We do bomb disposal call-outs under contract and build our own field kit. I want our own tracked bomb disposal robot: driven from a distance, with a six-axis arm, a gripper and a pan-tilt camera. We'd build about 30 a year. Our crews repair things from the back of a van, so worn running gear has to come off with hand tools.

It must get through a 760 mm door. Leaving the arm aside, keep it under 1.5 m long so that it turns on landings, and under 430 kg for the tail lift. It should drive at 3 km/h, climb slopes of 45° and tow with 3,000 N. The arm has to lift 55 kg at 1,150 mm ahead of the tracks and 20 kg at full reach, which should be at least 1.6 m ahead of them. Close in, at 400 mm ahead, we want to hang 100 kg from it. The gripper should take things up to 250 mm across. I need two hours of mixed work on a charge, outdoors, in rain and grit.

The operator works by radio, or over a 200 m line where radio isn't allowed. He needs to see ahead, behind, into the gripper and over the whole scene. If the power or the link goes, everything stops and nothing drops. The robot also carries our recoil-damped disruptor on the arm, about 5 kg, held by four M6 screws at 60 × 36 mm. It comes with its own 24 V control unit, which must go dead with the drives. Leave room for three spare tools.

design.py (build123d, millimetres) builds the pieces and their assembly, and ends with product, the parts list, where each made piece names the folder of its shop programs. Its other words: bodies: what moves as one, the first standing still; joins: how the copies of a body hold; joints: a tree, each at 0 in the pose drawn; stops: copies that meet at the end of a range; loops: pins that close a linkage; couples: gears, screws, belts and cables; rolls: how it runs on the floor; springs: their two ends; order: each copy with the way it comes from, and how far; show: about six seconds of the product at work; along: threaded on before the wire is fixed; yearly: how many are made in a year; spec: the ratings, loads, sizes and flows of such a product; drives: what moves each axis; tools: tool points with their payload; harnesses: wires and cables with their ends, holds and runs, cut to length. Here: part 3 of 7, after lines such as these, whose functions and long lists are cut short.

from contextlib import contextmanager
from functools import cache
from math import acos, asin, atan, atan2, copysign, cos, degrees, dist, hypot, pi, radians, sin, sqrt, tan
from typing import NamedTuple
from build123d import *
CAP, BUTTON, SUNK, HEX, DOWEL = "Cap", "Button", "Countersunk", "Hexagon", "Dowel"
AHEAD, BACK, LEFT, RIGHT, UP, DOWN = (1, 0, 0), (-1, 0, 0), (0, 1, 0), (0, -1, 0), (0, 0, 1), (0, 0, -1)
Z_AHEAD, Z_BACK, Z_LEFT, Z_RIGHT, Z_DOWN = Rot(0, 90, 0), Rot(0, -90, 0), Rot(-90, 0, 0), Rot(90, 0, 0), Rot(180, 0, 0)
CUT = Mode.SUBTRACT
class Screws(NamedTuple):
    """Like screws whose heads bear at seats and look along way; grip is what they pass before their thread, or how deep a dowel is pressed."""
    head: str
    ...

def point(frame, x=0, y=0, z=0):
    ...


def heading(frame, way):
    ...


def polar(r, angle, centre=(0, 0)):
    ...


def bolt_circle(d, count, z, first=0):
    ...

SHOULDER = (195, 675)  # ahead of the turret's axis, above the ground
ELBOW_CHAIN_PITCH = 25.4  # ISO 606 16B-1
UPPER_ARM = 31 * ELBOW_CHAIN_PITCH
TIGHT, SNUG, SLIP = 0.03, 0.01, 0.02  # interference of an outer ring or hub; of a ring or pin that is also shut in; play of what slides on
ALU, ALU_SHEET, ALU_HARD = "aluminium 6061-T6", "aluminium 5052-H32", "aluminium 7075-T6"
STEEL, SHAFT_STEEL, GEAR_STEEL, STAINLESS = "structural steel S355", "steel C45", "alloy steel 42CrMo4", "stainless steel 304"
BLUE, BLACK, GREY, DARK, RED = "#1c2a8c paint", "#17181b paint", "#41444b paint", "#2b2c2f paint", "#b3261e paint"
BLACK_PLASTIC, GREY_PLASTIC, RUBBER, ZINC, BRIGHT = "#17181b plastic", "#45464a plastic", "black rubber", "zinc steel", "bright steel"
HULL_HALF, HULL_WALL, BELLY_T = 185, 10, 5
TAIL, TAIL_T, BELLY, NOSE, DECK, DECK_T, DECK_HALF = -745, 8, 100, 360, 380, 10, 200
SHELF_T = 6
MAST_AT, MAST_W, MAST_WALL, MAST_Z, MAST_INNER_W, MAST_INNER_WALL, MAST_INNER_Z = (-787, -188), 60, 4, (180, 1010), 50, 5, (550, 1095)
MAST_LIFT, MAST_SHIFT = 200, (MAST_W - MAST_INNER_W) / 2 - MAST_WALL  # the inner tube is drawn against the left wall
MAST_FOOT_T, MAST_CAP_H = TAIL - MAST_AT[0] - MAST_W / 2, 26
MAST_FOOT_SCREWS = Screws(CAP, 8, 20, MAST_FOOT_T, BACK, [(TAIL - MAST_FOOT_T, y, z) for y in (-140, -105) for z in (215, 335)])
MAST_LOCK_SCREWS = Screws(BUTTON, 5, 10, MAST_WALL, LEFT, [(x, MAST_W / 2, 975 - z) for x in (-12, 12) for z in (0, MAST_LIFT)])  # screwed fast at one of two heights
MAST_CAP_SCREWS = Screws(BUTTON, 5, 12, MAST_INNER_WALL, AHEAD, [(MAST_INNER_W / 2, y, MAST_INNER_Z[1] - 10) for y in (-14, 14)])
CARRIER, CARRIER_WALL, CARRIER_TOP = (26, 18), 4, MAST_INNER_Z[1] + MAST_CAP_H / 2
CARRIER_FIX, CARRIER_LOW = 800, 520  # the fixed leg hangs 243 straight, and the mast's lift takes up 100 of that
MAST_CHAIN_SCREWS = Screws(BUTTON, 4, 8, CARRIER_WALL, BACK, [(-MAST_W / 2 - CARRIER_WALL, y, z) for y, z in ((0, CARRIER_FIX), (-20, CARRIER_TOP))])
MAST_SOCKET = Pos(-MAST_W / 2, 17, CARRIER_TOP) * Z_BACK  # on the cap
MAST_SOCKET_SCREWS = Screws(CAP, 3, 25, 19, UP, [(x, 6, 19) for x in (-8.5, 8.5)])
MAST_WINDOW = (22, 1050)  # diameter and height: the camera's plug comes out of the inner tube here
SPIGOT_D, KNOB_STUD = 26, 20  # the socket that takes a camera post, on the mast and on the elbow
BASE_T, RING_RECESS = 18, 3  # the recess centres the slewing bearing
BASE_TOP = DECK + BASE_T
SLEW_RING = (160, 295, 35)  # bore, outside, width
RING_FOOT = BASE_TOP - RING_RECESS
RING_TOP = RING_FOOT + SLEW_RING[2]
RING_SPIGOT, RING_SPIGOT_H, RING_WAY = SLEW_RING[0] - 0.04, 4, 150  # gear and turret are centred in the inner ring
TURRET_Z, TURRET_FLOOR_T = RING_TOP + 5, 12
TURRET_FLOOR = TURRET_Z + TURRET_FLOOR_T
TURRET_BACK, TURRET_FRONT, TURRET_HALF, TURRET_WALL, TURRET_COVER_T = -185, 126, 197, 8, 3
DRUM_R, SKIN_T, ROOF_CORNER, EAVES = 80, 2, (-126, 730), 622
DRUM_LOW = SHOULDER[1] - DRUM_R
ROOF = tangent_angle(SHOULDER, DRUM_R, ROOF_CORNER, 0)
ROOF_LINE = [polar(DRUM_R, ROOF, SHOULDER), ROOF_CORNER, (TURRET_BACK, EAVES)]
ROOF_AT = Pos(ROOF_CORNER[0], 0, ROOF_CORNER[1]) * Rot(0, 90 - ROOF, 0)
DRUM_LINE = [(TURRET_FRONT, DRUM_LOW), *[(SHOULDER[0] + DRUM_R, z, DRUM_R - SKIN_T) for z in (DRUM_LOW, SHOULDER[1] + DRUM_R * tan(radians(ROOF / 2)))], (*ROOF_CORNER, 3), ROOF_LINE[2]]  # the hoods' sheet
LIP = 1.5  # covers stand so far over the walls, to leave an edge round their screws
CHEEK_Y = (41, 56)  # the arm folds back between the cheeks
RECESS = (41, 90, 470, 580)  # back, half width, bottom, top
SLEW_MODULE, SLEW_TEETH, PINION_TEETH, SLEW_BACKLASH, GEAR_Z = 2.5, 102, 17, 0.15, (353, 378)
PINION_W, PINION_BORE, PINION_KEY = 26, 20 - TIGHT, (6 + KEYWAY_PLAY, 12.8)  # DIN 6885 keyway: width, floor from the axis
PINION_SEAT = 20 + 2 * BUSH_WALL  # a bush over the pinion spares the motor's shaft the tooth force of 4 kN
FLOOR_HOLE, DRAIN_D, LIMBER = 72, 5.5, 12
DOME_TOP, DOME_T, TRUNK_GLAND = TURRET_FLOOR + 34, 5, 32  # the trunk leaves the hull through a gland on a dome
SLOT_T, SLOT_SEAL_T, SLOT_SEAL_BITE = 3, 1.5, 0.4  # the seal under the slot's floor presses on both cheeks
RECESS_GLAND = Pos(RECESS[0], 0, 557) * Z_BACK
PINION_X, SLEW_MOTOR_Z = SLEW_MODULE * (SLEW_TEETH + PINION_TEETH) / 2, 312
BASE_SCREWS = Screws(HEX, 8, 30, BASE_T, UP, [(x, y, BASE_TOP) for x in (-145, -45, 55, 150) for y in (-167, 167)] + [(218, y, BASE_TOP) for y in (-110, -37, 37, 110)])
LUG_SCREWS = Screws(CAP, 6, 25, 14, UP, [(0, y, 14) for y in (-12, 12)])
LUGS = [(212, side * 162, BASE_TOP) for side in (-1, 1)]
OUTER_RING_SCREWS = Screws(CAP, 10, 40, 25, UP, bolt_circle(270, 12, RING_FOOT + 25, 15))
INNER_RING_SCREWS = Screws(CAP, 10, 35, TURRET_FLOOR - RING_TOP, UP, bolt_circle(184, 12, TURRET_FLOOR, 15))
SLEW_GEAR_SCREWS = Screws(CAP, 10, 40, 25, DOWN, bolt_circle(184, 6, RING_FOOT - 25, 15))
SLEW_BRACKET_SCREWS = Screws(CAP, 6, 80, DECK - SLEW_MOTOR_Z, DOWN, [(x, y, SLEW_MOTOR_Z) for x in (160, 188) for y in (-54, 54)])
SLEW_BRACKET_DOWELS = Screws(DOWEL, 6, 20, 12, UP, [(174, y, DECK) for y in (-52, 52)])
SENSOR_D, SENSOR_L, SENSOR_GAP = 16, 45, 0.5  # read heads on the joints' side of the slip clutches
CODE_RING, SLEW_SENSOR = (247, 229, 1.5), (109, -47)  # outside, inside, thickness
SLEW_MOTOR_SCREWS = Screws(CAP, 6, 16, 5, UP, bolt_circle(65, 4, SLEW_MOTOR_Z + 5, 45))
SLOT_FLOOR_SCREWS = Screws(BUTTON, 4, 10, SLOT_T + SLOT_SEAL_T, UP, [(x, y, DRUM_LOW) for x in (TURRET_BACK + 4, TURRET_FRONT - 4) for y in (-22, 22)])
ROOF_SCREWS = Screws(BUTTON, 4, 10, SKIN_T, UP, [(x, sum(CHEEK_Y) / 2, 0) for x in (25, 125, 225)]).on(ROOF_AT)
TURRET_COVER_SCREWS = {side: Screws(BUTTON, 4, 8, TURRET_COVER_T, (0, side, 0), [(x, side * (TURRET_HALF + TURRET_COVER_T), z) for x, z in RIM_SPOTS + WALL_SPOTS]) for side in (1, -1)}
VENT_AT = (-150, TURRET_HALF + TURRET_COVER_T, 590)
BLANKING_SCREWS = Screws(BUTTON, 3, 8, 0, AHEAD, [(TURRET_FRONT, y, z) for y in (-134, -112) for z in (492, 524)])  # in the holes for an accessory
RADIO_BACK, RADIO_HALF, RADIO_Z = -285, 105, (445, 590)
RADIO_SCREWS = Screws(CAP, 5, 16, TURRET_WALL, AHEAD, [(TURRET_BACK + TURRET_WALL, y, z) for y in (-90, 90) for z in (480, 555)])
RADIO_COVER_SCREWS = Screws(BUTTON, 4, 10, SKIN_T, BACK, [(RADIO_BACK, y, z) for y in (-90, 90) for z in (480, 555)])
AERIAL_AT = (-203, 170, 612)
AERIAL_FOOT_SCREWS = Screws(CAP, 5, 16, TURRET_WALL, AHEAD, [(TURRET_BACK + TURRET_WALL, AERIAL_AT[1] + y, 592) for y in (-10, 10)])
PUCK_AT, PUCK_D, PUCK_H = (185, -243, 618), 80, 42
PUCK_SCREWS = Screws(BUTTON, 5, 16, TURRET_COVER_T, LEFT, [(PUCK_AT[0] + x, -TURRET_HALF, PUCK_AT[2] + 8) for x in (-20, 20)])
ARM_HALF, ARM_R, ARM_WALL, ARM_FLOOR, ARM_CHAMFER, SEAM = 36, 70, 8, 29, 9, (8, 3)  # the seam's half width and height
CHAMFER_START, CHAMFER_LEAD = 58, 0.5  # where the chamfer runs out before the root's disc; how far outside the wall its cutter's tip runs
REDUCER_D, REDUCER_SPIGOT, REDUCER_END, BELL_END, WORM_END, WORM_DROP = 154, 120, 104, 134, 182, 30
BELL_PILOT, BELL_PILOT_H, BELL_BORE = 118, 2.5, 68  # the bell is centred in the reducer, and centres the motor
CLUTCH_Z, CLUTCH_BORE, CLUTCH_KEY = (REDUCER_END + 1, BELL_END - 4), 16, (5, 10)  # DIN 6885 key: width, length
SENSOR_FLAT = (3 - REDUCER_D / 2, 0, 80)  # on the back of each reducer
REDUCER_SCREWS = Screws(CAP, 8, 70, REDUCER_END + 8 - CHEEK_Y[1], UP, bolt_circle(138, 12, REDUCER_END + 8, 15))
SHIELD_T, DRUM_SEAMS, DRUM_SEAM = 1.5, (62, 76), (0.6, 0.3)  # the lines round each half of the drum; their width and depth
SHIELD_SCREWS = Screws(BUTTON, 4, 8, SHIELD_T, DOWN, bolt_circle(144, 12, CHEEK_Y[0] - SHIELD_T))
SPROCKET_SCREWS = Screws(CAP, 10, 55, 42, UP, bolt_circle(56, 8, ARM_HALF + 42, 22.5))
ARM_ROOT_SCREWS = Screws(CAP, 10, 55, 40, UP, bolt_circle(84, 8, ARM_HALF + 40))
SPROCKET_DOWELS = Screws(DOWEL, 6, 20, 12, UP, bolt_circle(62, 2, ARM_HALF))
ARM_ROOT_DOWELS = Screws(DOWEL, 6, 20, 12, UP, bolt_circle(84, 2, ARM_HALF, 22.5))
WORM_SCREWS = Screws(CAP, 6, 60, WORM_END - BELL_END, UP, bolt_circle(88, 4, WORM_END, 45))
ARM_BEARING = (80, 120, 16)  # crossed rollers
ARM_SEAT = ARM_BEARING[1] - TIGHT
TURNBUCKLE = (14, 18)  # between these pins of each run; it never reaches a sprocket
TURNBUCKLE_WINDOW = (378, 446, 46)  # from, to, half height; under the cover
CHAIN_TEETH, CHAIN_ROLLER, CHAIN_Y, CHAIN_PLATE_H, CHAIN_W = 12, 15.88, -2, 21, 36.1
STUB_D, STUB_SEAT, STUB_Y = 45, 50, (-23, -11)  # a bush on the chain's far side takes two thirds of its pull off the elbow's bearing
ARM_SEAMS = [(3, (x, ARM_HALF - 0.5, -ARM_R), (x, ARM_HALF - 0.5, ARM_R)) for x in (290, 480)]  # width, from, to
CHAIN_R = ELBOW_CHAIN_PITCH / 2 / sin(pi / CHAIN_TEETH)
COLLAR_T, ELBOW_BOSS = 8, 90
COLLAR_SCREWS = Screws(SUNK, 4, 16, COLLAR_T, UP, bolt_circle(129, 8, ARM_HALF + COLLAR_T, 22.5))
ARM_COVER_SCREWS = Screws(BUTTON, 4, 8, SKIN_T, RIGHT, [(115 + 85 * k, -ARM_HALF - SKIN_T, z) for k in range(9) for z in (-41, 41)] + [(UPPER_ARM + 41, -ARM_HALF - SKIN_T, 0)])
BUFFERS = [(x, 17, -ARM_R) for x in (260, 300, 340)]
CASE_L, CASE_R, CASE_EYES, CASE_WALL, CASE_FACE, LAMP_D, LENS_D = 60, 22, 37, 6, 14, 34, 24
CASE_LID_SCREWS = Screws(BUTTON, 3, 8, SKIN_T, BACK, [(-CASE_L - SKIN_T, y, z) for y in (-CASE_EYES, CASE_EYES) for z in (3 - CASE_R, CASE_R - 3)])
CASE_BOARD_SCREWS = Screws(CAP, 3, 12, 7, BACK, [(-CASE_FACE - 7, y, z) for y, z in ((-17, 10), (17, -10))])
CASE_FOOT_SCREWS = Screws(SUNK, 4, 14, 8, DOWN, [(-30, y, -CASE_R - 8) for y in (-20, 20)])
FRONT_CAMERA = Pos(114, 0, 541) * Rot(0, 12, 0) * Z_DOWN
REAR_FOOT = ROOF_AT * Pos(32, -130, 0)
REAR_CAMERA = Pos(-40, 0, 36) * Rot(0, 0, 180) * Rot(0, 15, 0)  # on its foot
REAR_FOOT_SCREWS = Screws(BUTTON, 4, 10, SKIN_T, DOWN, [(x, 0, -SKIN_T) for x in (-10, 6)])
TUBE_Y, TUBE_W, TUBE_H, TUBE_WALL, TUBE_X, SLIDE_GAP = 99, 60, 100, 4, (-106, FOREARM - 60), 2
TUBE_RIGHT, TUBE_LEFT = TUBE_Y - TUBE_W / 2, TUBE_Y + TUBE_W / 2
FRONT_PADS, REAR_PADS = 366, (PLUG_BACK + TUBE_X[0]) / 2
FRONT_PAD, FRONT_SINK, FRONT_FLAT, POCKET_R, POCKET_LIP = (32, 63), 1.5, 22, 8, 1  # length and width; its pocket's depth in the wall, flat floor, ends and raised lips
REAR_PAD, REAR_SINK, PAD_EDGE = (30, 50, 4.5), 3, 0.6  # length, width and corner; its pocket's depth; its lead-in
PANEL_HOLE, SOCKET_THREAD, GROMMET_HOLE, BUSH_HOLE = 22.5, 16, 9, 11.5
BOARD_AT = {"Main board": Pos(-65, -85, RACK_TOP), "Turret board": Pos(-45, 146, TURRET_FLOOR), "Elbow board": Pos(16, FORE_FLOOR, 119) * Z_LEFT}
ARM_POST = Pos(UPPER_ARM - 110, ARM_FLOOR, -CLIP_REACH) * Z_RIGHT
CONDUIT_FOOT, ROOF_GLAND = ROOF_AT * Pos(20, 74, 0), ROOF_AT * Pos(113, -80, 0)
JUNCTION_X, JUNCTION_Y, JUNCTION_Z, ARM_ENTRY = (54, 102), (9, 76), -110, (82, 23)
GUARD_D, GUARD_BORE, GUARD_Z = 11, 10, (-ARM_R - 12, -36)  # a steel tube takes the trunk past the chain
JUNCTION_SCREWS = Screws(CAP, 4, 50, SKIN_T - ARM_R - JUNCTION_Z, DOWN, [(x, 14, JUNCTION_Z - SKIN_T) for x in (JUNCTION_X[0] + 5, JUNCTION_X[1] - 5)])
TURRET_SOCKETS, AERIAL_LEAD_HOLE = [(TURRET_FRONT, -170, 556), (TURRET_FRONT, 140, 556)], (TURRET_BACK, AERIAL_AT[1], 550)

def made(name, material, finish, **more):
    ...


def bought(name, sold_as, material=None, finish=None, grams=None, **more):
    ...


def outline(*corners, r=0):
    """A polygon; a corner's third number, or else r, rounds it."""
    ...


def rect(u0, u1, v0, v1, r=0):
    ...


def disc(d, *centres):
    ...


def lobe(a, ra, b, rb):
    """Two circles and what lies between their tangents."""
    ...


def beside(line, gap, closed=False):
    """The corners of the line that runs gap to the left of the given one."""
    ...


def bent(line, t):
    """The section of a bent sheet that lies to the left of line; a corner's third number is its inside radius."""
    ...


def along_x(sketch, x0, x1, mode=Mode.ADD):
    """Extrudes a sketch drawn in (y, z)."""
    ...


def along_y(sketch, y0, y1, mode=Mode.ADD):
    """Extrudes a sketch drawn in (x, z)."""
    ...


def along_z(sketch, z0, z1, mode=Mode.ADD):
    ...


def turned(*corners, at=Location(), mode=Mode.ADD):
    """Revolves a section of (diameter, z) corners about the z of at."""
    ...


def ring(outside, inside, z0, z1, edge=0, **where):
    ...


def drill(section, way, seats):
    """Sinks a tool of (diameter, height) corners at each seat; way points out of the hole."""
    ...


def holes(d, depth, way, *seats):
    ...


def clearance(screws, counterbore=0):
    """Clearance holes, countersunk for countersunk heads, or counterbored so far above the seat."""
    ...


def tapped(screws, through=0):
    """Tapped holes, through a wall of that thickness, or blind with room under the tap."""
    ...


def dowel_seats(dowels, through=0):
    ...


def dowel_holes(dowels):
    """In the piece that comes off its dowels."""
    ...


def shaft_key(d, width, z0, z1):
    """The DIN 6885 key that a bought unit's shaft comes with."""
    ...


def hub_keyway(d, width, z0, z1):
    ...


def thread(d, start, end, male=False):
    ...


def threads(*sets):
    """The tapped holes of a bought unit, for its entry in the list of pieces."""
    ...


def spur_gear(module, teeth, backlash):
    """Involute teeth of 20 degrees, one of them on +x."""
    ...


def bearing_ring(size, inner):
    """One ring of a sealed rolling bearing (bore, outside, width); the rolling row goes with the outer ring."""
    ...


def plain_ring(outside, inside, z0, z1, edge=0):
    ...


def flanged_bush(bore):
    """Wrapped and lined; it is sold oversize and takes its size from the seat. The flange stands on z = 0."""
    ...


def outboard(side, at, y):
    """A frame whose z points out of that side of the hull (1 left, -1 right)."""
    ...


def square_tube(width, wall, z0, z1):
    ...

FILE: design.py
@made("Mast foot", ALU, BLACK)
def make_mast_foot():
    with BuildPart() as foot:
        along_x(rect(MAST_AT[1] - MAST_W / 2, -88, 195, 355, 6), TAIL - MAST_FOOT_T, TAIL)
        clearance(MAST_FOOT_SCREWS)
    return foot.part


@made("Mast tube", ALU, BLACK)
def make_mast_tube():
    with BuildPart() as tube:
        square_tube(MAST_W, MAST_WALL, *MAST_Z)
        clearance(MAST_LOCK_SCREWS)
        tapped(MAST_CHAIN_SCREWS, MAST_WALL)
    return tube.part


@made("Mast collar", ALU_SHEET, BLACK)
def make_mast_collar():
    with BuildPart() as collar:
        with BuildSketch():
            RectangleRounded(96, 100, 6)
            RectangleRounded(MAST_W + 0.3, MAST_W + 0.3, MAST_WALL, mode=CUT)
        extrude(amount=SHELF_T)
    return collar.part


@made("Mast inner tube", ALU, BLACK)
def make_mast_inner_tube():
    with BuildPart() as tube:
        square_tube(MAST_INNER_W, MAST_INNER_WALL, *MAST_INNER_Z)
        for lift in (0, MAST_LIFT):
            tapped(MAST_LOCK_SCREWS.on(Pos(0, -MAST_SHIFT, -lift)), MAST_INNER_WALL)
        clearance(MAST_CAP_SCREWS)
        holes(MAST_WINDOW[0], MAST_INNER_WALL, BACK, (-MAST_INNER_W / 2, 0, MAST_WINDOW[1]))
    return tube.part


@made("Mast cap", ALU, BLACK)
def make_mast_cap():
    top = MAST_INNER_Z[1]
    with BuildPart() as cap:
        along_z(rect(-MAST_W / 2, MAST_W / 2, -MAST_W / 2, MAST_W / 2, 4), top, top + MAST_CAP_H)
        along_z(rect(-19.6, 20, -19.6, 19.6, 2), top - 20, top)
        along_z(disc(SPIGOT_D), top - 20, top + MAST_CAP_H, CUT)  # open below, for the post's whole spigot and the camera's plug
        tapped(MAST_SOCKET_SCREWS.on(MAST_SOCKET))
        holes(6, 20, LEFT, (0, MAST_W / 2, top + 15))
        holes(6, 20, AHEAD, (MAST_W / 2, 0, top + 15))
        tapped(MAST_CAP_SCREWS)
        tapped(MAST_CHAIN_SCREWS.on(Pos(0, -MAST_SHIFT, 0)))
    return cap.part


@bought("Locking knob", "star knob 25 with stud M6 x 20", "PA6", "#c8431c plastic", 14, threads=[thread(6, (0, 0, 0), (0, 0, KNOB_STUD), male=True)])
def make_locking_knob():
    with BuildPart() as knob:
        turned((0, 0), (4, 0), (6, 1), (6, KNOB_STUD), (13, KNOB_STUD), (13, KNOB_STUD + 12), (25, KNOB_STUD + 16), (25, KNOB_STUD + 22), (18, KNOB_STUD + 24), (0, KNOB_STUD + 24))
        along_z(disc(9, *[p[:2] for p in bolt_circle(29, 5, 0)]), KNOB_STUD, KNOB_STUD + 24, CUT)
    return knob.part


@bought("Mast cable carrier", "energy chain 26 x 18, radius 28, 42 links", "PA6", BLACK_PLASTIC, 340)
def make_mast_cable_carrier():
    (width, height), wall = CARRIER, CARRIER_WALL
    back, top = -MAST_W / 2, CARRIER_TOP + height / 2
    line = [(-10, top), (-66, top, 22), (-66, CARRIER_LOW, 19), (height / 2, CARRIER_LOW, 19), (height / 2, CARRIER_FIX + 12)]
    channel = [(*spot, *[r + wall for r in corner[2:]]) for spot, corner in zip(beside(line, wall), line)]
    with BuildPart() as carrier:
        along_x(bent(line, height), back - width, back)
        along_x(bent(channel, height - 2 * wall), back - width + wall, back - wall, CUT)
        with Locations(*[(back - width / 2, -66, z) for z in range(570, 1080, 22)], *[(back - width / 2, height / 2, z) for z in range(570, CARRIER_FIX - 15, 22)]):
            Box(width, 6, 3, mode=CUT)  # the gaps between its links
        clearance(MAST_CHAIN_SCREWS, width)
    return carrier.part


@bought("Mast socket", "surface socket M12 A-coded, 8 ways, 30 V 2 A, with side lead", "zinc", BLACK, 40)
def make_mast_socket():
    with BuildPart() as socket:
        along_z(rect(-12.5, 12.5, -11, 11, 2), 0, MAST_SOCKET_SCREWS.grip)
        along_z(disc(12, (0, -2)), 0, MAST_SOCKET_SCREWS.grip + 8)
        clearance(MAST_SOCKET_SCREWS)
    return socket.part


# ---------------------------------------------------------------- slewing gear
SLEW_BEARING = "bolted crossed roller bearing 160 x 295 x 35, sealed, static 173 kN"
SLEW_MOTOR = "planetary gear motor 81, 24 V 150 W, 200 to 1, 70 N m, with brake, encoder and CAN amplifier"


@made("Turret base", ALU, BLACK)
def make_turret_base():
    with BuildPart() as base:
        along_z(rect(-160, 230, -HULL_HALF, HULL_HALF, 8), DECK, BASE_TOP)
        along_z(disc(244), DECK, BASE_TOP, CUT)
        along_z(disc(SLEW_RING[1] + 0.05), RING_FOOT, BASE_TOP, CUT)
        holes(PINION_SEAT, 11, DOWN, (PINION_X, 0, DECK))  # blind, to keep the weather out
        dowel_holes(SLEW_BRACKET_DOWELS)
        clearance(BASE_SCREWS)
        for screws in (OUTER_RING_SCREWS, SLEW_BRACKET_SCREWS, *[LUG_SCREWS.on(Pos(*lug)) for lug in LUGS]):
            tapped(screws, BASE_T)
    return base.part


@made("Accessory lug", ALU, BLACK)
def make_accessory_lug():
    with BuildPart() as lug:
        along_z(rect(-16, 16, -22, 22, 3), 0, 22)
        clearance(LUG_SCREWS, 8)
        holes(8.5, 32, AHEAD, (16, 0, 12))
    return lug.part


@bought("Slewing bearing outer ring", SLEW_BEARING, "bearing steel", DARK, 6400)
def make_slewing_bearing_outer_ring():
    middle = (RING_FOOT + RING_TOP) / 2
    with BuildPart() as race:
        turned((228, RING_FOOT), (SLEW_RING[1], RING_FOOT), (SLEW_RING[1], RING_TOP - 2), (SLEW_RING[1] - 4, RING_TOP), (228, RING_TOP), (228, middle + 9.8), (247.6, middle), (228, middle - 9.8))
        clearance(OUTER_RING_SCREWS, 10)
    return race.part


@bought("Slewing bearing inner ring", SLEW_BEARING, "bearing steel", "ground steel", 4900, threads=[thread(10, (x, y, RING_TOP), (x, y, RING_FOOT)) for x, y, _ in INNER_RING_SCREWS.seats])
def make_slewing_bearing_inner_ring():
    middle = (RING_FOOT + RING_TOP) / 2
    with BuildPart() as race:
        turned((SLEW_RING[0], RING_FOOT), (227, RING_FOOT), (227, middle - 10.2), (247.4, middle), (227, middle + 10.2), (227, RING_TOP), (SLEW_RING[0], RING_TOP))
        tapped(INNER_RING_SCREWS, SLEW_RING[2])
    return race.part


@made("Slewing gear", GEAR_STEEL, "steel")
def make_slewing_gear():
    web, top = RING_FOOT - SLEW_GEAR_SCREWS.grip, RING_FOOT + RING_SPIGOT_H
    with BuildPart() as gear:
        along_z(spur_gear(SLEW_MODULE, SLEW_TEETH, SLEW_BACKLASH), *GEAR_Z)
        turned((0, GEAR_Z[1]), (206, GEAR_Z[1]), (206, RING_FOOT), (RING_SPIGOT, RING_FOOT), (RING_SPIGOT, top - 0.5), (RING_SPIGOT - 1, top), (0, top))
        turned((0, GEAR_Z[0]), (228, GEAR_Z[0]), (228, web), (RING_WAY, web), (RING_WAY, top), (0, top), mode=CUT)
        clearance(SLEW_GEAR_SCREWS)
    return gear.part


@bought("Code ring", "magnetic absolute code ring 229 x 247 x 1.5, self-adhesive", "stainless steel", DARK, 55)
def make_code_ring():
    return plain_ring(*CODE_RING[:2], GEAR_Z[0] - CODE_RING[2], GEAR_Z[0])


@bought("Joint sensor", "absolute magnetic read head M16 x 1.5 x 45, multi-turn, 5 V 0.2 W", "stainless steel", "stainless steel", 45, threads=[thread(SENSOR_D, (0, 0, 0), (0, 0, SENSOR_L), male=True)])
def make_joint_sensor():
    return plain_ring(SENSOR_D, 0, 0, SENSOR_L, 0.8)


@made("Slewing pinion", GEAR_STEEL, "steel")
def make_slewing_pinion():
    with BuildPart() as pinion:
        along_z(spur_gear(SLEW_MODULE, PINION_TEETH, SLEW_BACKLASH), 0, PINION_W)
        along_z(disc(PINION_BORE), 0, PINION_W, CUT)
        along_z(rect(0, PINION_KEY[1], -PINION_KEY[0] / 2, PINION_KEY[0] / 2), 0, PINION_W, CUT)
    return pinion.part


@made("Slewing motor bracket", ALU, "aluminium")
def make_slewing_motor_bracket():
    with BuildPart() as bracket:
        along_z(rect(96, 198, -64, 64, 8), SLEW_MOTOR_Z, SLEW_MOTOR_Z + 12)
        for side in (-1, 1):
            along_z(rect(150, 198, side * 40, side * 64, 8), SLEW_MOTOR_Z, DECK)
        along_z(disc(50, (PINION_X, 0)), SLEW_MOTOR_Z, DECK, CUT)
        clearance(SLEW_MOTOR_SCREWS.on(Pos(PINION_X, 0, 0)), 7)
        clearance(SLEW_BRACKET_SCREWS)
        dowel_seats(SLEW_BRACKET_DOWELS)
        holes(SENSOR_D, 12, DOWN, (*SLEW_SENSOR, SLEW_MOTOR_Z))
    return bracket.part


@bought("Slewing motor", SLEW_MOTOR, "steel", BLACK, 4600, threads=threads(SLEW_MOTOR_SCREWS))
def make_slewing_motor():
    z = SLEW_MOTOR_Z
    with BuildPart() as motor:
        turned((19.1, z + 4), (49.95, z + 4), (49.95, z), (81, z), (81, z - 95), (66, z - 95), (66, z - 196), (0, z - 196), (0, z - 30.1), (19.1, z - 30.1))
        tapped(SLEW_MOTOR_SCREWS)
    return motor.part


@bought("Slewing motor shaft", SLEW_MOTOR, "steel", BRIGHT, 140)
def make_slewing_motor_shaft():
    with BuildPart() as shaft:
        ring(19, 0, SLEW_MOTOR_Z - 30, SLEW_MOTOR_Z + 34, 0.5)
        shaft_key(19, 6, SLEW_MOTOR_Z + 15, SLEW_MOTOR_Z + 33)
    return shaft.part


@bought("Slewing clutch", "friction slip clutch 90 N m, keyed bore 19, keyed stub 20", "steel", "blackened steel", 520)
def make_slewing_clutch():
    z = SLEW_MOTOR_Z + 14
    with BuildPart() as clutch:
        turned((19 + SLIP, z), (60, z), (60, GEAR_Z[0] - 3), (32, GEAR_Z[0] - 3), (32, GEAR_Z[0] - 1), (20, GEAR_Z[0] - 1), (20, GEAR_Z[1]), (19.96, GEAR_Z[1]),
               (19.96, DECK + 9.5), (19, DECK + 10), (0, DECK + 10), (0, z + 20), (19 + SLIP, z + 20))
        hub_keyway(19, 6, z, z + 20)
        along_z(rect(0, 12.5, -2.98, 2.98), GEAR_Z[0] + 1, GEAR_Z[1] - 2)
    return clutch.part


@bought("Pinion bush", "flanged composite bush 20 x 23 x 11.5, flange 30", "steel with sintered bronze and PTFE lining", "grey steel", 12)
def make_pinion_bush():
    return flanged_bush(20)


@made("Turret spacer", ALU, BLACK)
def make_turret_spacer():
    with BuildPart() as spacer:
        ring(210, RING_WAY, RING_TOP, TURRET_Z)
        ring(RING_SPIGOT, RING_WAY, RING_TOP - RING_SPIGOT_H, RING_TOP)
        clearance(INNER_RING_SCREWS)
    return spacer.part


# ---------------------------------------------------------------- turret
def cover_threads():
    for screws in TURRET_COVER_SCREWS.values():
        tapped(screws)

@made("Turret floor", ALU, BLACK)
def make_turret_floor():
    with BuildPart() as floor:
        along_z(rect(TURRET_BACK, TURRET_FRONT, -TURRET_HALF, TURRET_HALF), TURRET_Z, TURRET_FLOOR)
        along_z(disc(FLOOR_HOLE), TURRET_Z, TURRET_FLOOR, CUT)  # the cables twist through here
        holes(DRAIN_D, TURRET_FLOOR_T, UP, *[(x, y, TURRET_FLOOR) for x, y in ((-160, -120), (-160, 0), (-160, 120), (100, -130), (100, 130))])
        clearance(INNER_RING_SCREWS)
        tapped(board_screws("Turret board").on(BOARD_AT["Turret board"]))
        cover_threads()
    return floor.part


@made("Trunk dome", ALU, BLACK)
def make_trunk_dome():
    """Welded all round into the turret's floor, so that no water in the turret reaches the hull."""
    spigot, bore, hole = FLOOR_HOLE - 0.4, FLOOR_HOLE - 2 * DOME_T, TRUNK_GLAND + 0.5
    with BuildPart() as dome:
        turned((bore + 4, TURRET_Z), (spigot, TURRET_Z), (spigot, TURRET_FLOOR), (FLOOR_HOLE + 3, TURRET_FLOOR), (FLOOR_HOLE + 3, DOME_TOP - 3), (FLOOR_HOLE - 3, DOME_TOP),
               (hole, DOME_TOP), (hole, DOME_TOP - DOME_T), (bore, DOME_TOP - DOME_T), (bore, TURRET_Z + 2))
    return dome.part


def end_wall(x, top):
    along_x(rect(-TURRET_HALF, TURRET_HALF, TURRET_FLOOR, top), x, x + TURRET_WALL)
    along_x(rect(-CHEEK_Y[0], CHEEK_Y[0], DRUM_LOW - SLOT_FLOOR_SCREWS.grip, top), x, x + TURRET_WALL, CUT)
    tapped(SLOT_FLOOR_SCREWS)
    cover_threads()


@made("Turret front", ALU, BLACK)
def make_turret_front():
    with BuildPart() as wall:
        end_wall(TURRET_FRONT - TURRET_WALL, DRUM_LOW)
        along_x(rect(-RECESS[1], RECESS[1], *RECESS[2:], 4), 0, TURRET_FRONT, CUT)
        holes(SOCKET_THREAD, TURRET_WALL, AHEAD, *TURRET_SOCKETS)
        tapped(BLANKING_SCREWS, TURRET_WALL)
    return wall.part


@made("Turret back", ALU, BLACK)
def make_turret_back():
    with BuildPart() as wall:
        end_wall(TURRET_BACK, EAVES - 1.5)
        for side in (-1, 1):
            along_x(rect(side * TURRET_HALF, side * (TURRET_HALF - 5.5), EAVES - 9, EAVES), TURRET_BACK, 0, CUT)  # for the hoods' rims
        along_x(rect(60, 82, 484, 556, 5), TURRET_BACK, 0, CUT)  # for the radio's plugs
        clearance(RADIO_SCREWS)
        clearance(AERIAL_FOOT_SCREWS)
        holes(GROMMET_HOLE, TURRET_WALL, BACK, AERIAL_LEAD_HOLE)
    return wall.part


@made("Turret cheek", ALU, BLACK)
def make_turret_cheek():
    back, front = TURRET_BACK + TURRET_WALL, TURRET_FRONT - TURRET_WALL
    crown, corner, eaves = beside(ROOF_LINE, SKIN_T)
    limber = [(front - LIMBER, TURRET_FLOOR), (front, TURRET_FLOOR + LIMBER)]  # nose down, water runs through here to the front drains
    with BuildPart() as cheek:
        along_y(outline((back, TURRET_FLOOR), *limber, (front, DRUM_LOW + SKIN_T), (SHOULDER[0], DRUM_LOW + SKIN_T), crown, (*corner, 4), eaves, (back, eaves[1])), *CHEEK_Y)
        along_y(disc(2 * (DRUM_R - SKIN_T), SHOULDER), *CHEEK_Y)
        along_y(disc(REDUCER_SPIGOT, SHOULDER), *CHEEK_Y, CUT)
        along_y(rect(RECESS[0], front, RECESS[2] - 1, RECESS[3] + 1), *CHEEK_Y, CUT)
        along_y(rect(-140, -25, 478, 570, 25), *CHEEK_Y, CUT)  # cable way
        for screws in (REDUCER_SCREWS, SHIELD_SCREWS):
            tapped(screws.on(outboard(1, SHOULDER, 0)), CHEEK_Y[1] - CHEEK_Y[0])
        tapped(ROOF_SCREWS)
        tapped(RECESS_SCREWS)
    return cheek.part


@made("Reducer shield", ALU_SHEET, BLACK)
def make_reducer_shield():
    """Keeps grit off the reducer's seal, in the gap between drum and arm."""
    with BuildPart() as shield:
        ring(2 * DRUM_R, 109, CHEEK_Y[0] - SHIELD_T, CHEEK_Y[0])
        clearance(SHIELD_SCREWS)
    return shield.part


@made("Slot floor", ALU_SHEET, BLACK)
def make_slot_floor():
    with BuildPart() as floor:
        along_z(rect(TURRET_BACK - LIP, TURRET_FRONT + LIP, 0.5 - CHEEK_Y[0], CHEEK_Y[0] - 0.5, 2), DRUM_LOW - SLOT_T, DRUM_LOW)
        clearance(SLOT_FLOOR_SCREWS)
    return floor.part


@made("Slot seal", "rubber EPDM", RUBBER)
def make_slot_seal():
    half = CHEEK_Y[0] + SLOT_SEAL_BITE
    with BuildPart() as seal:
        along_z(rect(TURRET_BACK, TURRET_FRONT, -half, half), DRUM_LOW - SLOT_FLOOR_SCREWS.grip, DRUM_LOW - SLOT_T)
        holes(SLOT_FLOOR_SCREWS.d, SLOT_FLOOR_SCREWS.grip, UP, *SLOT_FLOOR_SCREWS.seats)
    return seal.part


def drum_band(depth, t, y0, y1, bend):
    """A band of thickness t, so deep under the outside, round the drum and back over the roof."""
    crown, corner, eaves = beside(ROOF_LINE, depth)
    ring(2 * (DRUM_R - depth), 2 * (DRUM_R - depth - t), y0, y1, at=outboard(1, SHOULDER, 0) * Rot(0, 0, 180))
    along_y(outline(SHOULDER, polar(200, ROOF, SHOULDER), polar(200, 180, SHOULDER), polar(200, 270, SHOULDER)), y0, y1, CUT)
    along_y(rect(TURRET_FRONT, SHOULDER[0], DRUM_LOW + depth, DRUM_LOW + depth + t), y0, y1)
    along_y(bent([crown, (*corner, bend), eaves], t), y0, y1)


def drum_seams(side):
    width, depth = DRUM_SEAM
    line = (disc(2 * DRUM_R + 2, SHOULDER) - disc(2 * (DRUM_R - depth), SHOULDER)) & rect(SHOULDER[0], SHOULDER[0] + 2 * DRUM_R, 0, 2 * SHOULDER[1])
    for y in DRUM_SEAMS:
        along_y(line, side * y - width / 2, side * y + width / 2, CUT)


@made("Drum hood left", ALU_SHEET, BLACK)
def make_drum_hood_left():
    with BuildPart() as hood:
        drum_band(0, SKIN_T, CHEEK_Y[0], TURRET_HALF, DRUM_LINE[3][2])
        drum_seams(1)
        clearance(ROOF_SCREWS)
        holes(SOCKET_THREAD + 0.5, SKIN_T, heading(ROOF_AT, UP), point(CONDUIT_FOOT))
    return hood.part


@made("Drum hood right", ALU_SHEET, BLACK)
def make_drum_hood_right():
    with BuildPart() as hood:
        drum_band(0, SKIN_T, -TURRET_HALF, -CHEEK_Y[0], DRUM_LINE[3][2])
        drum_seams(-1)
        clearance(ROOF_SCREWS.on(Pos(0, -sum(CHEEK_Y), 0)))
        clearance(REAR_FOOT_SCREWS.on(REAR_FOOT))
        holes(SOCKET_THREAD + 0.5, SKIN_T, heading(ROOF_AT, UP), point(ROOF_GLAND))
    return hood.part


@made("Drum hood rim", ALU_SHEET, BLACK)
def make_drum_hood_rim():
    with BuildPart() as rim:
        drum_band(SKIN_T, 14, TURRET_HALF - 5, TURRET_HALF, 2)
        tapped(TURRET_COVER_SCREWS[1], 5)
    return rim.part


def turret_cover(side):
    back, front = TURRET_BACK - LIP, TURRET_FRONT + LIP
    y0, y1 = sorted((side * TURRET_HALF, side * (TURRET_HALF + TURRET_COVER_T)))
    along_y(outline((back, TURRET_Z, 2), (front, TURRET_Z, 2), (front, DRUM_LOW, 2), (SHOULDER[0], DRUM_LOW), ROOF_LINE[0], (*ROOF_CORNER, 5), (back, EAVES, 5)), y0, y1)
    along_y(disc(2 * DRUM_R, SHOULDER), y0, y1)
    clearance(TURRET_COVER_SCREWS[side])


@made("Turret cover left", ALU_SHEET, BLACK)
def make_turret_cover_left():
    with BuildPart() as cover:
        turret_cover(1)
        holes(SOCKET_THREAD + 0.5, TURRET_COVER_T, LEFT, VENT_AT)
    return cover.part


@made("Turret cover right", ALU_SHEET, BLACK)
def make_turret_cover_right():
    with BuildPart() as cover:
        turret_cover(-1)
        clearance(PUCK_SCREWS)
    return cover.part


RADIO_LINE = [(TURRET_BACK - 0.3, RADIO_Z[1]), (RADIO_BACK, RADIO_Z[1] - 14, 3), (RADIO_BACK, RADIO_Z[0] + 14, 3), (TURRET_BACK - 0.3, RADIO_Z[0])]


@bought("Radio", "data and video radio with CAN gateway, 12 V 25 W", "aluminium", GREY, 1900, threads=threads(RADIO_SCREWS, RADIO_COVER_SCREWS))
def make_radio():
    with BuildPart() as radio:
        along_x(rect(-100, 100, 470, 565, 6), RADIO_BACK + SKIN_T, TURRET_BACK)
        tapped(RADIO_SCREWS)
        tapped(RADIO_COVER_SCREWS)
    return radio.part


@made("Radio cover", ALU_SHEET, BLACK)
def make_radio_cover():
    with BuildPart() as cover:
        along_y(bent(RADIO_LINE, SKIN_T), SKIN_T - RADIO_HALF, RADIO_HALF - SKIN_T)
        clearance(RADIO_COVER_SCREWS)
    return cover.part


@made("Radio cover end", ALU_SHEET, BLACK)
def make_radio_cover_end():
    with BuildPart() as end:
        along_y(outline(*[(*c[:2], c[2] + SKIN_T) if len(c) > 2 else c for c in RADIO_LINE]), 0, SKIN_T)
    return end.part


@made("Aerial foot", ALU, BLACK)
def make_aerial_foot():
    x, y, z = AERIAL_AT
    with BuildPart() as foot:
        along_z(rect(x - 16, TURRET_BACK, y - 18, y + 18, 4), z - 30, z)
        holes(8, 30, UP, AERIAL_AT)
        tapped(AERIAL_FOOT_SCREWS)
    return foot.part


@bought("Data aerial", "rod aerial 20 x 185 with stud M8", "PA6", "grey plastic", 120, threads=[thread(8, (0, 0, 0), (0, 0, -14), male=True)])
def make_data_aerial():
    with BuildPart() as aerial:
        turned((0, -14), (8, -14), (8, 0), (30, 0), (30, 16), (20, 20), (20, 183), (16, 185), (0, 185))
    return aerial.part


@made("Video aerial base", "acetal (POM)", BLACK_PLASTIC)
def make_video_aerial_base():
    x, y, z = PUCK_AT
    with BuildPart() as puck:
        along_z(outline((x - PUCK_D / 2, -TURRET_HALF - TURRET_COVER_T), (x - PUCK_D / 2, y - PUCK_D / 2, 39), (x + PUCK_D / 2, y - PUCK_D / 2, 39), (x + PUCK_D / 2, -TURRET_HALF - TURRET_COVER_T)), z, z + PUCK_H)
        along_z(disc(PUCK_D - 10, (x, y)), z + 16, z + PUCK_H, CUT)
        holes(10, 16, UP, (x, y, z + 16))
        holes(DRAIN_D, 16, UP, (x, y - 24, z + 16))
        tapped(PUCK_SCREWS)
    return puck.part


@bought("Video aerial", "whip aerial 170 with TNC bulkhead foot M10", "brass", BLACK_PLASTIC, 45, threads=[thread(10, (0, 0, 16), (0, 0, -6), male=True)])
def make_video_aerial():
    with BuildPart() as aerial:
        turned((0, -6), (10, -6), (10, 16), (16, 16), (16, 28), (4, 36), (4, 186), (0, 186))
    return aerial.part


# ---------------------------------------------------------------- shoulder and elbow drives, one in each half of the drum
ARM_REDUCER = "cycloidal reducer 154 x 68, 121 to 1, 410 N m at 15 rpm, 850 N m at 1.3 rpm, 1030 N m peak, through-bolted output with magnetic code ring on two sealed taper roller bearings"
SHOULDER_MOTOR = "worm gear motor 24 V 400 W, 3000 rpm, 18 to 1, with brake, encoder and CAN amplifier"
ELBOW_MOTOR = "worm gear motor 24 V 250 W, 3000 rpm, 15 to 1, with brake, encoder and CAN amplifier"
CROSSED_ROLLERS = "crossed roller bearing 80 x 120 x 16, sealed, static 42 kN"


@bought("Arm reducer housing", ARM_REDUCER, "steel", DARK, 3600, threads=[thread(SENSOR_D, SENSOR_FLAT, (-54, *SENSOR_FLAT[1:]))])
def make_arm_reducer_housing():
    spigot, floor = REDUCER_SPIGOT - 0.04, REDUCER_END - BELL_PILOT_H - 0.5
    recess = [(BELL_PILOT + 0.6, REDUCER_END), (BELL_PILOT, REDUCER_END - 0.3), (BELL_PILOT, floor), (108.1, floor)]
    with BuildPart() as housing:
        turned((108.1, CHEEK_Y[0]), (spigot - 2, CHEEK_Y[0]), (spigot, CHEEK_Y[0] + 1), (spigot, CHEEK_Y[1]), (REDUCER_D, CHEEK_Y[1]), (REDUCER_D, REDUCER_END), *recess)
        clearance(REDUCER_SCREWS)
        drill([(26, 4), (26, 0), (SENSOR_D, 0), (SENSOR_D, -22)], BACK, [SENSOR_FLAT])
    return housing.part


@bought("Arm reducer output", ARM_REDUCER, "steel", "blackened steel", 3300)
def make_arm_reducer_output():
    with BuildPart() as output:
        turned((0, ARM_HALF), (100, ARM_HALF), (100, ARM_HALF + 2), (108, ARM_HALF + 2), (108, REDUCER_END - 1), (26.1, REDUCER_END - 1), (26.1, 42), (0, 42))
        clearance(SPROCKET_SCREWS, 28)
        clearance(ARM_ROOT_SCREWS, 28)
        dowel_holes(SPROCKET_DOWELS)
        dowel_holes(ARM_ROOT_DOWELS)
    return output.part


@bought("Arm reducer input", ARM_REDUCER, "steel", BRIGHT, 300)
def make_arm_reducer_input():
    d, shoulder, (width, length) = CLUTCH_BORE - SLIP, CLUTCH_Z[0], CLUTCH_KEY
    with BuildPart() as shaft:
        turned((0, 42.1), (26, 42.1), (26, shoulder), (d, shoulder), (d, shoulder + length + 1), (d - 2, shoulder + length + 2), (0, shoulder + length + 2))
        shaft_key(CLUTCH_BORE, width, shoulder + 0.5, shoulder + 0.5 + length)
    return shaft.part


@bought("Arm clutch", "friction slip coupling 8 to 20 N m, both hubs bored 16 H7 with keyway DIN 6885", "steel", "blackened steel", 480)
def make_arm_clutch():
    """It slides onto both keyed shafts and floats between their shoulders. It is set on the bench to 10.5 N m, which is the reducer's peak."""
    low, high = CLUTCH_Z
    with BuildPart() as clutch:
        turned((CLUTCH_BORE, low), (40, low), (40, low + 3), (62, low + 3), (62, high - 5), (46, high - 5), (46, high), (CLUTCH_BORE, high))
        hub_keyway(CLUTCH_BORE, CLUTCH_KEY[0], low, high)
    return clutch.part


@made("Clutch bell", ALU, "aluminium")
def make_clutch_bell():
    pilot, tip = BELL_PILOT - SLIP, REDUCER_END - BELL_PILOT_H
    with BuildPart() as bell:
        turned((BELL_BORE, REDUCER_END), (110, REDUCER_END), (110, tip), (pilot - 0.6, tip), (pilot, tip + 0.3), (pilot, REDUCER_END), (REDUCER_D, REDUCER_END), (REDUCER_D, REDUCER_END + 8),
               (108, REDUCER_END + 8), (108, BELL_END - 1), (106, BELL_END), (BELL_BORE + 1, BELL_END), (BELL_BORE, BELL_END - 0.5))
        clearance(REDUCER_SCREWS)
        tapped(WORM_SCREWS)
    return bell.part


def worm_motor(side, d, length):
    """The motor lies rearward in the turret's cheek, under the worm wheel's axis."""
    drop = side * WORM_DROP
    with BuildPart() as motor:
        along_z(rect(-40, 40, -40 * side, 52 * side, 8), BELL_END, WORM_END)
        along_z(disc(BELL_BORE - SLIP), BELL_END - 3, BELL_END)
        turned((0, 38), (42, 38), (42, 62), (d, 62), (d, 60 + length), (d - 4, 62 + length), (0, 62 + length), at=Pos(0, drop, (BELL_END + WORM_END) / 2) * Z_BACK)
        along_z(disc(20.1), BELL_END - 3, WORM_END - 6, CUT)
        clearance(WORM_SCREWS)
    return motor.part


def worm_shaft():
    d, shoulder, (width, length) = CLUTCH_BORE - SLIP, CLUTCH_Z[1] + 0.1, CLUTCH_KEY
    with BuildPart() as shaft:
        turned((0, shoulder - length - 2), (d - 2, shoulder - length - 2), (d, shoulder - length - 1), (d, shoulder), (20, shoulder), (20, WORM_END - 6.1), (0, WORM_END - 6.1))
        shaft_key(CLUTCH_BORE, width, shoulder - 0.5 - length, shoulder - 0.5)
    return shaft.part


@bought("Shoulder motor", SHOULDER_MOTOR, "aluminium", BLACK, 4300)
def make_shoulder_motor():
    return worm_motor(-1, 74, 190)


@bought("Shoulder motor shaft", SHOULDER_MOTOR, "steel", BRIGHT, 160)
def make_shoulder_motor_shaft():
    return worm_shaft()


@bought("Elbow motor", ELBOW_MOTOR, "aluminium", BLACK, 3300)
def make_elbow_motor():
    return worm_motor(1, 66, 170)


@bought("Elbow motor shaft", ELBOW_MOTOR, "steel", BRIGHT, 160)
def make_elbow_motor_shaft():
    return worm_shaft()


# ---------------------------------------------------------------- upper arm
def arm_chamfer_paths(side):
    """On the left the chamfer runs out before the elbow's collar."""
    r = ARM_R + CHAMFER_LEAD
    if side > 0:
        return [Edge.make_line((CHAMFER_START, 0, z), (UPPER_ARM - CHAMFER_START, 0, z)) for z in (-r, r)]
    with BuildLine(Plane.XZ, mode=Mode.PRIVATE) as path:
        Line((CHAMFER_START, -r), (UPPER_ARM, -r))
        ThreePointArc((UPPER_ARM, -r), (UPPER_ARM + r, 0), (UPPER_ARM, r))
        Line((UPPER_ARM, r), (CHAMFER_START, r))
    return [path.wire()]


def arm_outline(r):
    with BuildSketch(mode=Mode.PRIVATE) as sketch:
        add([lobe((0, 0), r, (UPPER_ARM, 0), r), disc(2 * DRUM_R)])
        fillet(sketch.vertices().filter_by_position(Axis.X, 1, DRUM_R - 1), 12)
    return sketch.sketch


def arm_shell(shell, side):
    """One of the two trays that are welded together along the raised seam."""
    root, head = (0, 0), (UPPER_ARM, 0)
    along_y(lobe(root, ARM_R, head, ARM_R), 0, side * ARM_HALF)
    chamfer(shell.faces().sort_by(Axis.Y)[-1 if side > 0 else 0].edges(), ARM_CHAMFER)
    along_y(arm_outline(ARM_R) & rect(-100, CHAMFER_START, -100, 100), 0, side * ARM_HALF)
    if side > 0:
        along_y(lobe(root, ARM_R, head, ARM_R) & rect(UPPER_ARM - CHAMFER_START, UPPER_ARM + 100, -100, 100), 0, ARM_HALF)
    depth = ARM_CHAMFER + CHAMFER_LEAD - 0.02
    drill([(2 * depth + 1, 0.5), (0, -depth)], (0, side, 0), [path @ k + (0, side * ARM_HALF, 0) for path in arm_chamfer_paths(side) for k in (0, 1)])
    along_y(arm_outline(ARM_R + SEAM[1]), 0, side * SEAM[0])


@made("Upper arm right", ALU, BLACK)
def make_upper_arm_right():
    inside, head, (start, end, half) = ARM_R - ARM_WALL, (UPPER_ARM, 0), TURNBUCKLE_WINDOW
    with BuildPart() as shell:
        arm_shell(shell, -1)
        along_y(lobe((0, 0), inside, head, inside), -21, 0, CUT)  # thicker under the reducer's screws and round the elbow's bush
        along_y(lobe((120, 0), inside, (UPPER_ARM - 135, 0), inside), -ARM_FLOOR, 0, CUT)
        along_y(lobe((165, 0), 30, (UPPER_ARM - 75, 0), 30), -ARM_HALF, 0, CUT)
        along_y(rect(start, end, -half, half, 11), -ARM_HALF, 0, CUT)
        along_y(disc(STUB_D + 3), -ARM_HALF, 0, CUT)  # an anvil backs the sprocket here while its pins are pressed; the reducer's flange shuts it
        along_y(disc(70, head), -ARM_HALF, STUB_Y[1])
        along_y(disc(STUB_SEAT, head), STUB_Y[0], 0, CUT)
        along_y(disc(STUB_D + 1, head), -ARM_HALF, 0, CUT)
        along_y(rect(UPPER_ARM - 75, UPPER_ARM, -12, 12), -ARM_HALF, STUB_Y[0] - 1, CUT)  # cable way
        tapped(ARM_ROOT_SCREWS.on(Z_RIGHT), 15)
        dowel_seats(ARM_ROOT_DOWELS.on(Z_RIGHT), 15)
        tapped(ARM_COVER_SCREWS, 15)
    return shell.part


@made("Upper arm left", ALU, BLACK)
def make_upper_arm_left():
    seat, width = ARM_SEAT, ARM_BEARING[2]
    shoulder, inside = ARM_HALF - width, ARM_R - ARM_WALL
    with BuildPart() as shell:
        arm_shell(shell, 1)
        along_y(lobe((0, 0), inside, (UPPER_ARM, 0), inside), 0, shoulder - 3, CUT)
        along_y(rect(64, UPPER_ARM - 64, -inside, inside, 11), 0, ARM_FLOOR, CUT)
        for x in (0, UPPER_ARM):
            turned((0, 0), (seat - 8, 0), (seat - 8, shoulder), (seat, shoulder), (seat, ARM_HALF), (0, ARM_HALF), at=outboard(1, (x, 0), 0), mode=CUT)
        tapped(COLLAR_SCREWS.on(outboard(1, (UPPER_ARM, 0), 0)))
        holes(6, ARM_WALL, DOWN, *BUFFERS)
        holes(GUARD_D + 0.1, ARM_WALL, DOWN, (*ARM_ENTRY, -ARM_R))
        for groove, (x, y, z), _ in ARM_SEAMS:
            along_z(rect(x - groove / 2, x + groove / 2, y, ARM_HALF), z, -z, CUT)
        tapped(JUNCTION_SCREWS, ARM_WALL)
        holes(5, ARM_HALF - ARM_FLOOR, RIGHT, point(ARM_POST))
    return shell.part


@made("Upper arm cover", ALU_SHEET, BLACK)
def make_upper_arm_cover():
    half = [(100, 50), (UPPER_ARM + 24, 50), (UPPER_ARM + 50, 22)]
    with BuildPart() as cover:
        along_y(outline(*[(x, -z) for x, z in half], *half[::-1], r=6), -ARM_HALF - SKIN_T, -ARM_HALF)
        clearance(ARM_COVER_SCREWS)
    return cover.part


@bought("Arm bearing outer ring", CROSSED_ROLLERS, "bearing steel", "ground steel", 420)
def make_arm_bearing_outer_ring():
    return bearing_ring(ARM_BEARING, inner=False)


@bought("Arm bearing inner ring", CROSSED_ROLLERS, "bearing steel", "ground steel", 280)
def make_arm_bearing_inner_ring():
    return bearing_ring(ARM_BEARING, inner=True)


@made("Elbow sprocket", SHAFT_STEEL, "steel")
def make_elbow_sprocket():
    journal, shoulder, stub = ARM_BEARING[0] + SNUG, ARM_HALF - ARM_BEARING[2], STUB_D - 0.04
    with BuildPart() as sprocket:
        turned((39, STUB_Y[0]), (stub - 1, STUB_Y[0]), (stub, STUB_Y[0] + 0.5), (stub, CHAIN_Y - 8), (109, CHAIN_Y - 8), (109, CHAIN_Y + 8), (71, CHAIN_Y + 8), (71, shoulder - 3),
               (88, shoulder - 3), (88, shoulder), (journal, shoulder), (journal, ARM_HALF - 1), (journal - 2, ARM_HALF), (38, ARM_HALF), (34, ARM_HALF - 2), (34, STUB_Y[0] + 3))
        for k in range(CHAIN_TEETH):
            angle = 360 * k / CHAIN_TEETH
            along_z(lobe(polar(CHAIN_R, angle), CHAIN_ROLLER / 2 + 0.06, polar(CHAIN_R + 12, angle), 14), CHAIN_Y - 8, CHAIN_Y + 8, CUT)
        tapped(SPROCKET_SCREWS)
        dowel_seats(SPROCKET_DOWELS)
    return sprocket.part


@bought("Elbow bush", "composite bush 45 x 50 x 12", "steel with sintered bronze and PTFE lining", "grey steel", 34)
def make_elbow_bush():
    return plain_ring(STUB_SEAT + TIGHT, STUB_D, *STUB_Y, 0.6)


@bought("Elbow chain", "roller chain 16B-1, simplex, 60 kN, lengths of 34 and 32 pitches joined by two capstan turnbuckles M14 with capstan lock nuts", "steel", "grey steel", 5000)
def make_elbow_chain():
    """The turnbuckles take out its slack. Two tommy bars of 4 turn and lock them through the window under the arm's cover, 45 degrees at a time."""
    start, end = (k * ELBOW_CHAIN_PITCH for k in TURNBUCKLE)
    middle = (start + end) / 2
    pins = [(k * ELBOW_CHAIN_PITCH, z) for k in range(32) if not TURNBUCKLE[0] < k < TURNBUCKLE[1] for z in (-CHAIN_R, CHAIN_R)]
    pins += [polar(side * CHAIN_R, 30 * k - 90, (x, 0)) for k in range(1, 6) for side, x in ((-1, 0), (1, UPPER_ARM))]
    with BuildPart() as chain:
        for y in (CHAIN_Y - 16, CHAIN_Y + 8.5):  # each row of plates as one band
            along_y(lobe((0, 0), CHAIN_R + CHAIN_PLATE_H / 2, (UPPER_ARM, 0), CHAIN_R + CHAIN_PLATE_H / 2), y, y + 7.5)
            along_y(lobe((0, 0), CHAIN_R - CHAIN_PLATE_H / 2, (UPPER_ARM, 0), CHAIN_R - CHAIN_PLATE_H / 2), y, y + 7.5, CUT)
        along_y(disc(CHAIN_ROLLER, *pins), CHAIN_Y - CHAIN_W / 2, CHAIN_Y + CHAIN_W / 2)
        along_y(rect(start + 11, end - 11, -ARM_R, ARM_R), -ARM_HALF, ARM_HALF, CUT)
        for z in (-CHAIN_R, CHAIN_R):
            along_x(disc(14, (CHAIN_Y, z)), start, end)
            for x, length in ((middle - 22, 7), (middle, 36), (middle + 22, 7)):
                along_x(disc(21, (CHAIN_Y, z)), x - length / 2, x + length / 2)
                with Locations(*[Pos(x, CHAIN_Y, z) * Rot(45 * k, 0, 0) * Pos(0, 0, 10.5) for k in range(8)]):
                    Cylinder(2, 6, mode=CUT)
    return chain.part


@made("Elbow collar", ALU, BLACK)
def make_elbow_collar():
    with BuildPart() as collar:
        turned((110, ARM_HALF), (2 * ARM_R + 2, ARM_HALF), (2 * ARM_R + 2, ARM_HALF + COLLAR_T), (111, ARM_HALF + COLLAR_T), (110, ARM_HALF + COLLAR_T - 1))
        clearance(COLLAR_SCREWS)
    return collar.part


@bought("Elbow seal", "shaft seal 90 x 110 x 7, NBR", "rubber NBR", RUBBER, 30)
def make_elbow_seal():
    with BuildPart() as seal:
        turned((110, 0), (110, 7), (94, 7), (ELBOW_BOSS, 3), (ELBOW_BOSS, 2), (94, 1), (97, 5), (106, 5), (106, 0))
    return seal.part


@bought("Arm buffer", "rubber buffer 16 x 22 with stud M6", "rubber NR", RUBBER, 10, threads=[thread(6, (0, 0, 0), (0, 0, -8), male=True)])
def make_arm_buffer():
    with BuildPart() as buffer:
        turned((0, -8), (6, -8), (6, 0), (16, 0), (16, 22, 4), (0, 22))
    return buffer.part


# ---------------------------------------------------------------- fixed cameras, each between two lamps
RECESS_SCREWS = Screws(BUTTON, 5, 12, 3, AHEAD, [(RECESS[0] + 3, side * sum(CHEEK_Y) / 2, 492) for side in (-1, 1)])


def case_section(inset=0):
    return lobe((-CASE_EYES, 0), CASE_R - inset, (CASE_EYES, 0), CASE_R - inset)


@made("Camera case", ALU, DARK)
def make_camera_case():
    with BuildPart() as case:
        along_x(case_section(), -CASE_L, 0)
        along_x(case_section(CASE_WALL), -CASE_L, -CASE_FACE, CUT)
        along_x(disc(LENS_D, (-CASE_EYES, 0), (0, 0), (CASE_EYES, 0)), -CASE_FACE, 0, CUT)
        along_x(disc(LAMP_D + 0.1, (-CASE_EYES, 0), (CASE_EYES, 0)), -11, 0, CUT)
        tapped(CASE_LID_SCREWS)
        tapped(CASE_BOARD_SCREWS)
        tapped(CASE_FOOT_SCREWS, CASE_WALL)
    return case.part


@made("Camera lid", ALU_SHEET, DARK)
def make_camera_lid():
    with BuildPart() as lid:
        along_x(case_section(), -CASE_L - SKIN_T, -CASE_L)
        clearance(CASE_LID_SCREWS)
        holes(GROMMET_HOLE, SKIN_T, AHEAD, (-CASE_L, 0, 0))
    return lid.part


@bought("Camera module", "colour camera module with sealed lens and two 3 W LEDs, 12 V 8 W", "aluminium", "#0b0d14 paint", 70)
def make_camera_module():
    with BuildPart() as module:
        along_x(case_section(CASE_WALL + 1), -CASE_FACE - 7, -CASE_FACE)
        turned((0, -CASE_FACE), (LENS_D - 0.2, -CASE_FACE), (LENS_D - 0.2, 1), (18, 1), (17, -1), (10, 0.5), (0, 1), at=Z_AHEAD)
        clearance(CASE_BOARD_SCREWS)
    return module.part


@bought("Lamp optic", "LED reflector optic 34 x 11", "PC", "chrome", 6)
def make_lamp_optic():
    with BuildPart() as optic:
        turned((0, -11), (LAMP_D, -11), (LAMP_D, 0), (LAMP_D - 3, 0), (22, -5), (10, -8), (8, -4), (0, -3))
    return optic.part


@made("Camera recess", "PA12", BLACK_PLASTIC)
def make_camera_recess():
    back, half, low, high = RECESS
    seat = [point(FRONT_CAMERA, x, 0, -CASE_R)[::2] for x in (-48, -10)]
    screws = CASE_FOOT_SCREWS.on(FRONT_CAMERA)
    with BuildPart() as tub:
        along_x(rect(0.4 - half, half - 0.4, low + 0.4, high - 0.4, 4), back, TURRET_FRONT)
        along_x(rect(3 - half, half - 3, low + 3, high - 3, 2), back + 3, TURRET_FRONT, CUT)
        along_y(outline(*seat, (seat[1][0], high - 2), (seat[0][0], high - 2)), -30, 30)
        clearance(screws)
        drill([(9, 8), (9, 0)], screws.way, screws.seats)
        clearance(RECESS_SCREWS)
        holes(SOCKET_THREAD + 0.5, 3, BACK, point(RECESS_GLAND))
    return tub.part


@made("Reversing camera foot", "PA12", BLACK_PLASTIC)
def make_reversing_camera_foot():
    seat = [point(REAR_CAMERA, x, 0, -CASE_R)[::2] for x in (-56, -12)]
    screws = CASE_FOOT_SCREWS.on(REAR_CAMERA)
    with BuildPart() as foot:
        along_y(outline(*seat, (seat[1][0], 0), (seat[0][0], 0)), -30, 30)
        clearance(screws)
        drill([(9, 30), (9, 0)], screws.way, screws.seats)
        holes(5, 10, DOWN, *[(x, y, 0) for x, y, _ in REAR_FOOT_SCREWS.seats])
    return foot.part


@bought("Threaded insert", "INSERT M4x8")
def make_threaded_insert():
    return plain_ring(5, 4, -8, 0)


# ---------------------------------------------------------------- forearm
# The side pads' seats and the way they face; the floors of the pockets above and below the tube.
HOUSING_PAD, LID_PAD = ((FRONT_PADS, TUBE_RIGHT - SLIDE_GAP, 0), LEFT), ((FRONT_PADS, TUBE_LEFT + SLIDE_GAP, 0), RIGHT)
PLUG_PADS = [((REAR_PADS, y, -34), way) for y, way in ((TUBE_RIGHT, RIGHT), (TUBE_LEFT, LEFT))]
FRONT_POCKETS = [Pos(FRONT_PADS, TUBE_Y, 0) * turn * Pos(0, 0, -TUBE_H / 2 - SLIDE_GAP - FRONT_SINK) for turn in (Location(), Z_DOWN)]
REAR_POCKETS = [Pos(REAR_PADS, TUBE_Y, 0) * turn * Pos(0, 0, TUBE_H / 2 - REAR_SINK) for turn in (Location(), Z_DOWN)]


def on_x(at, x):
    """A frame at (y, z) whose z runs along the link."""
    return Pos(x, *at) * Z_AHEAD
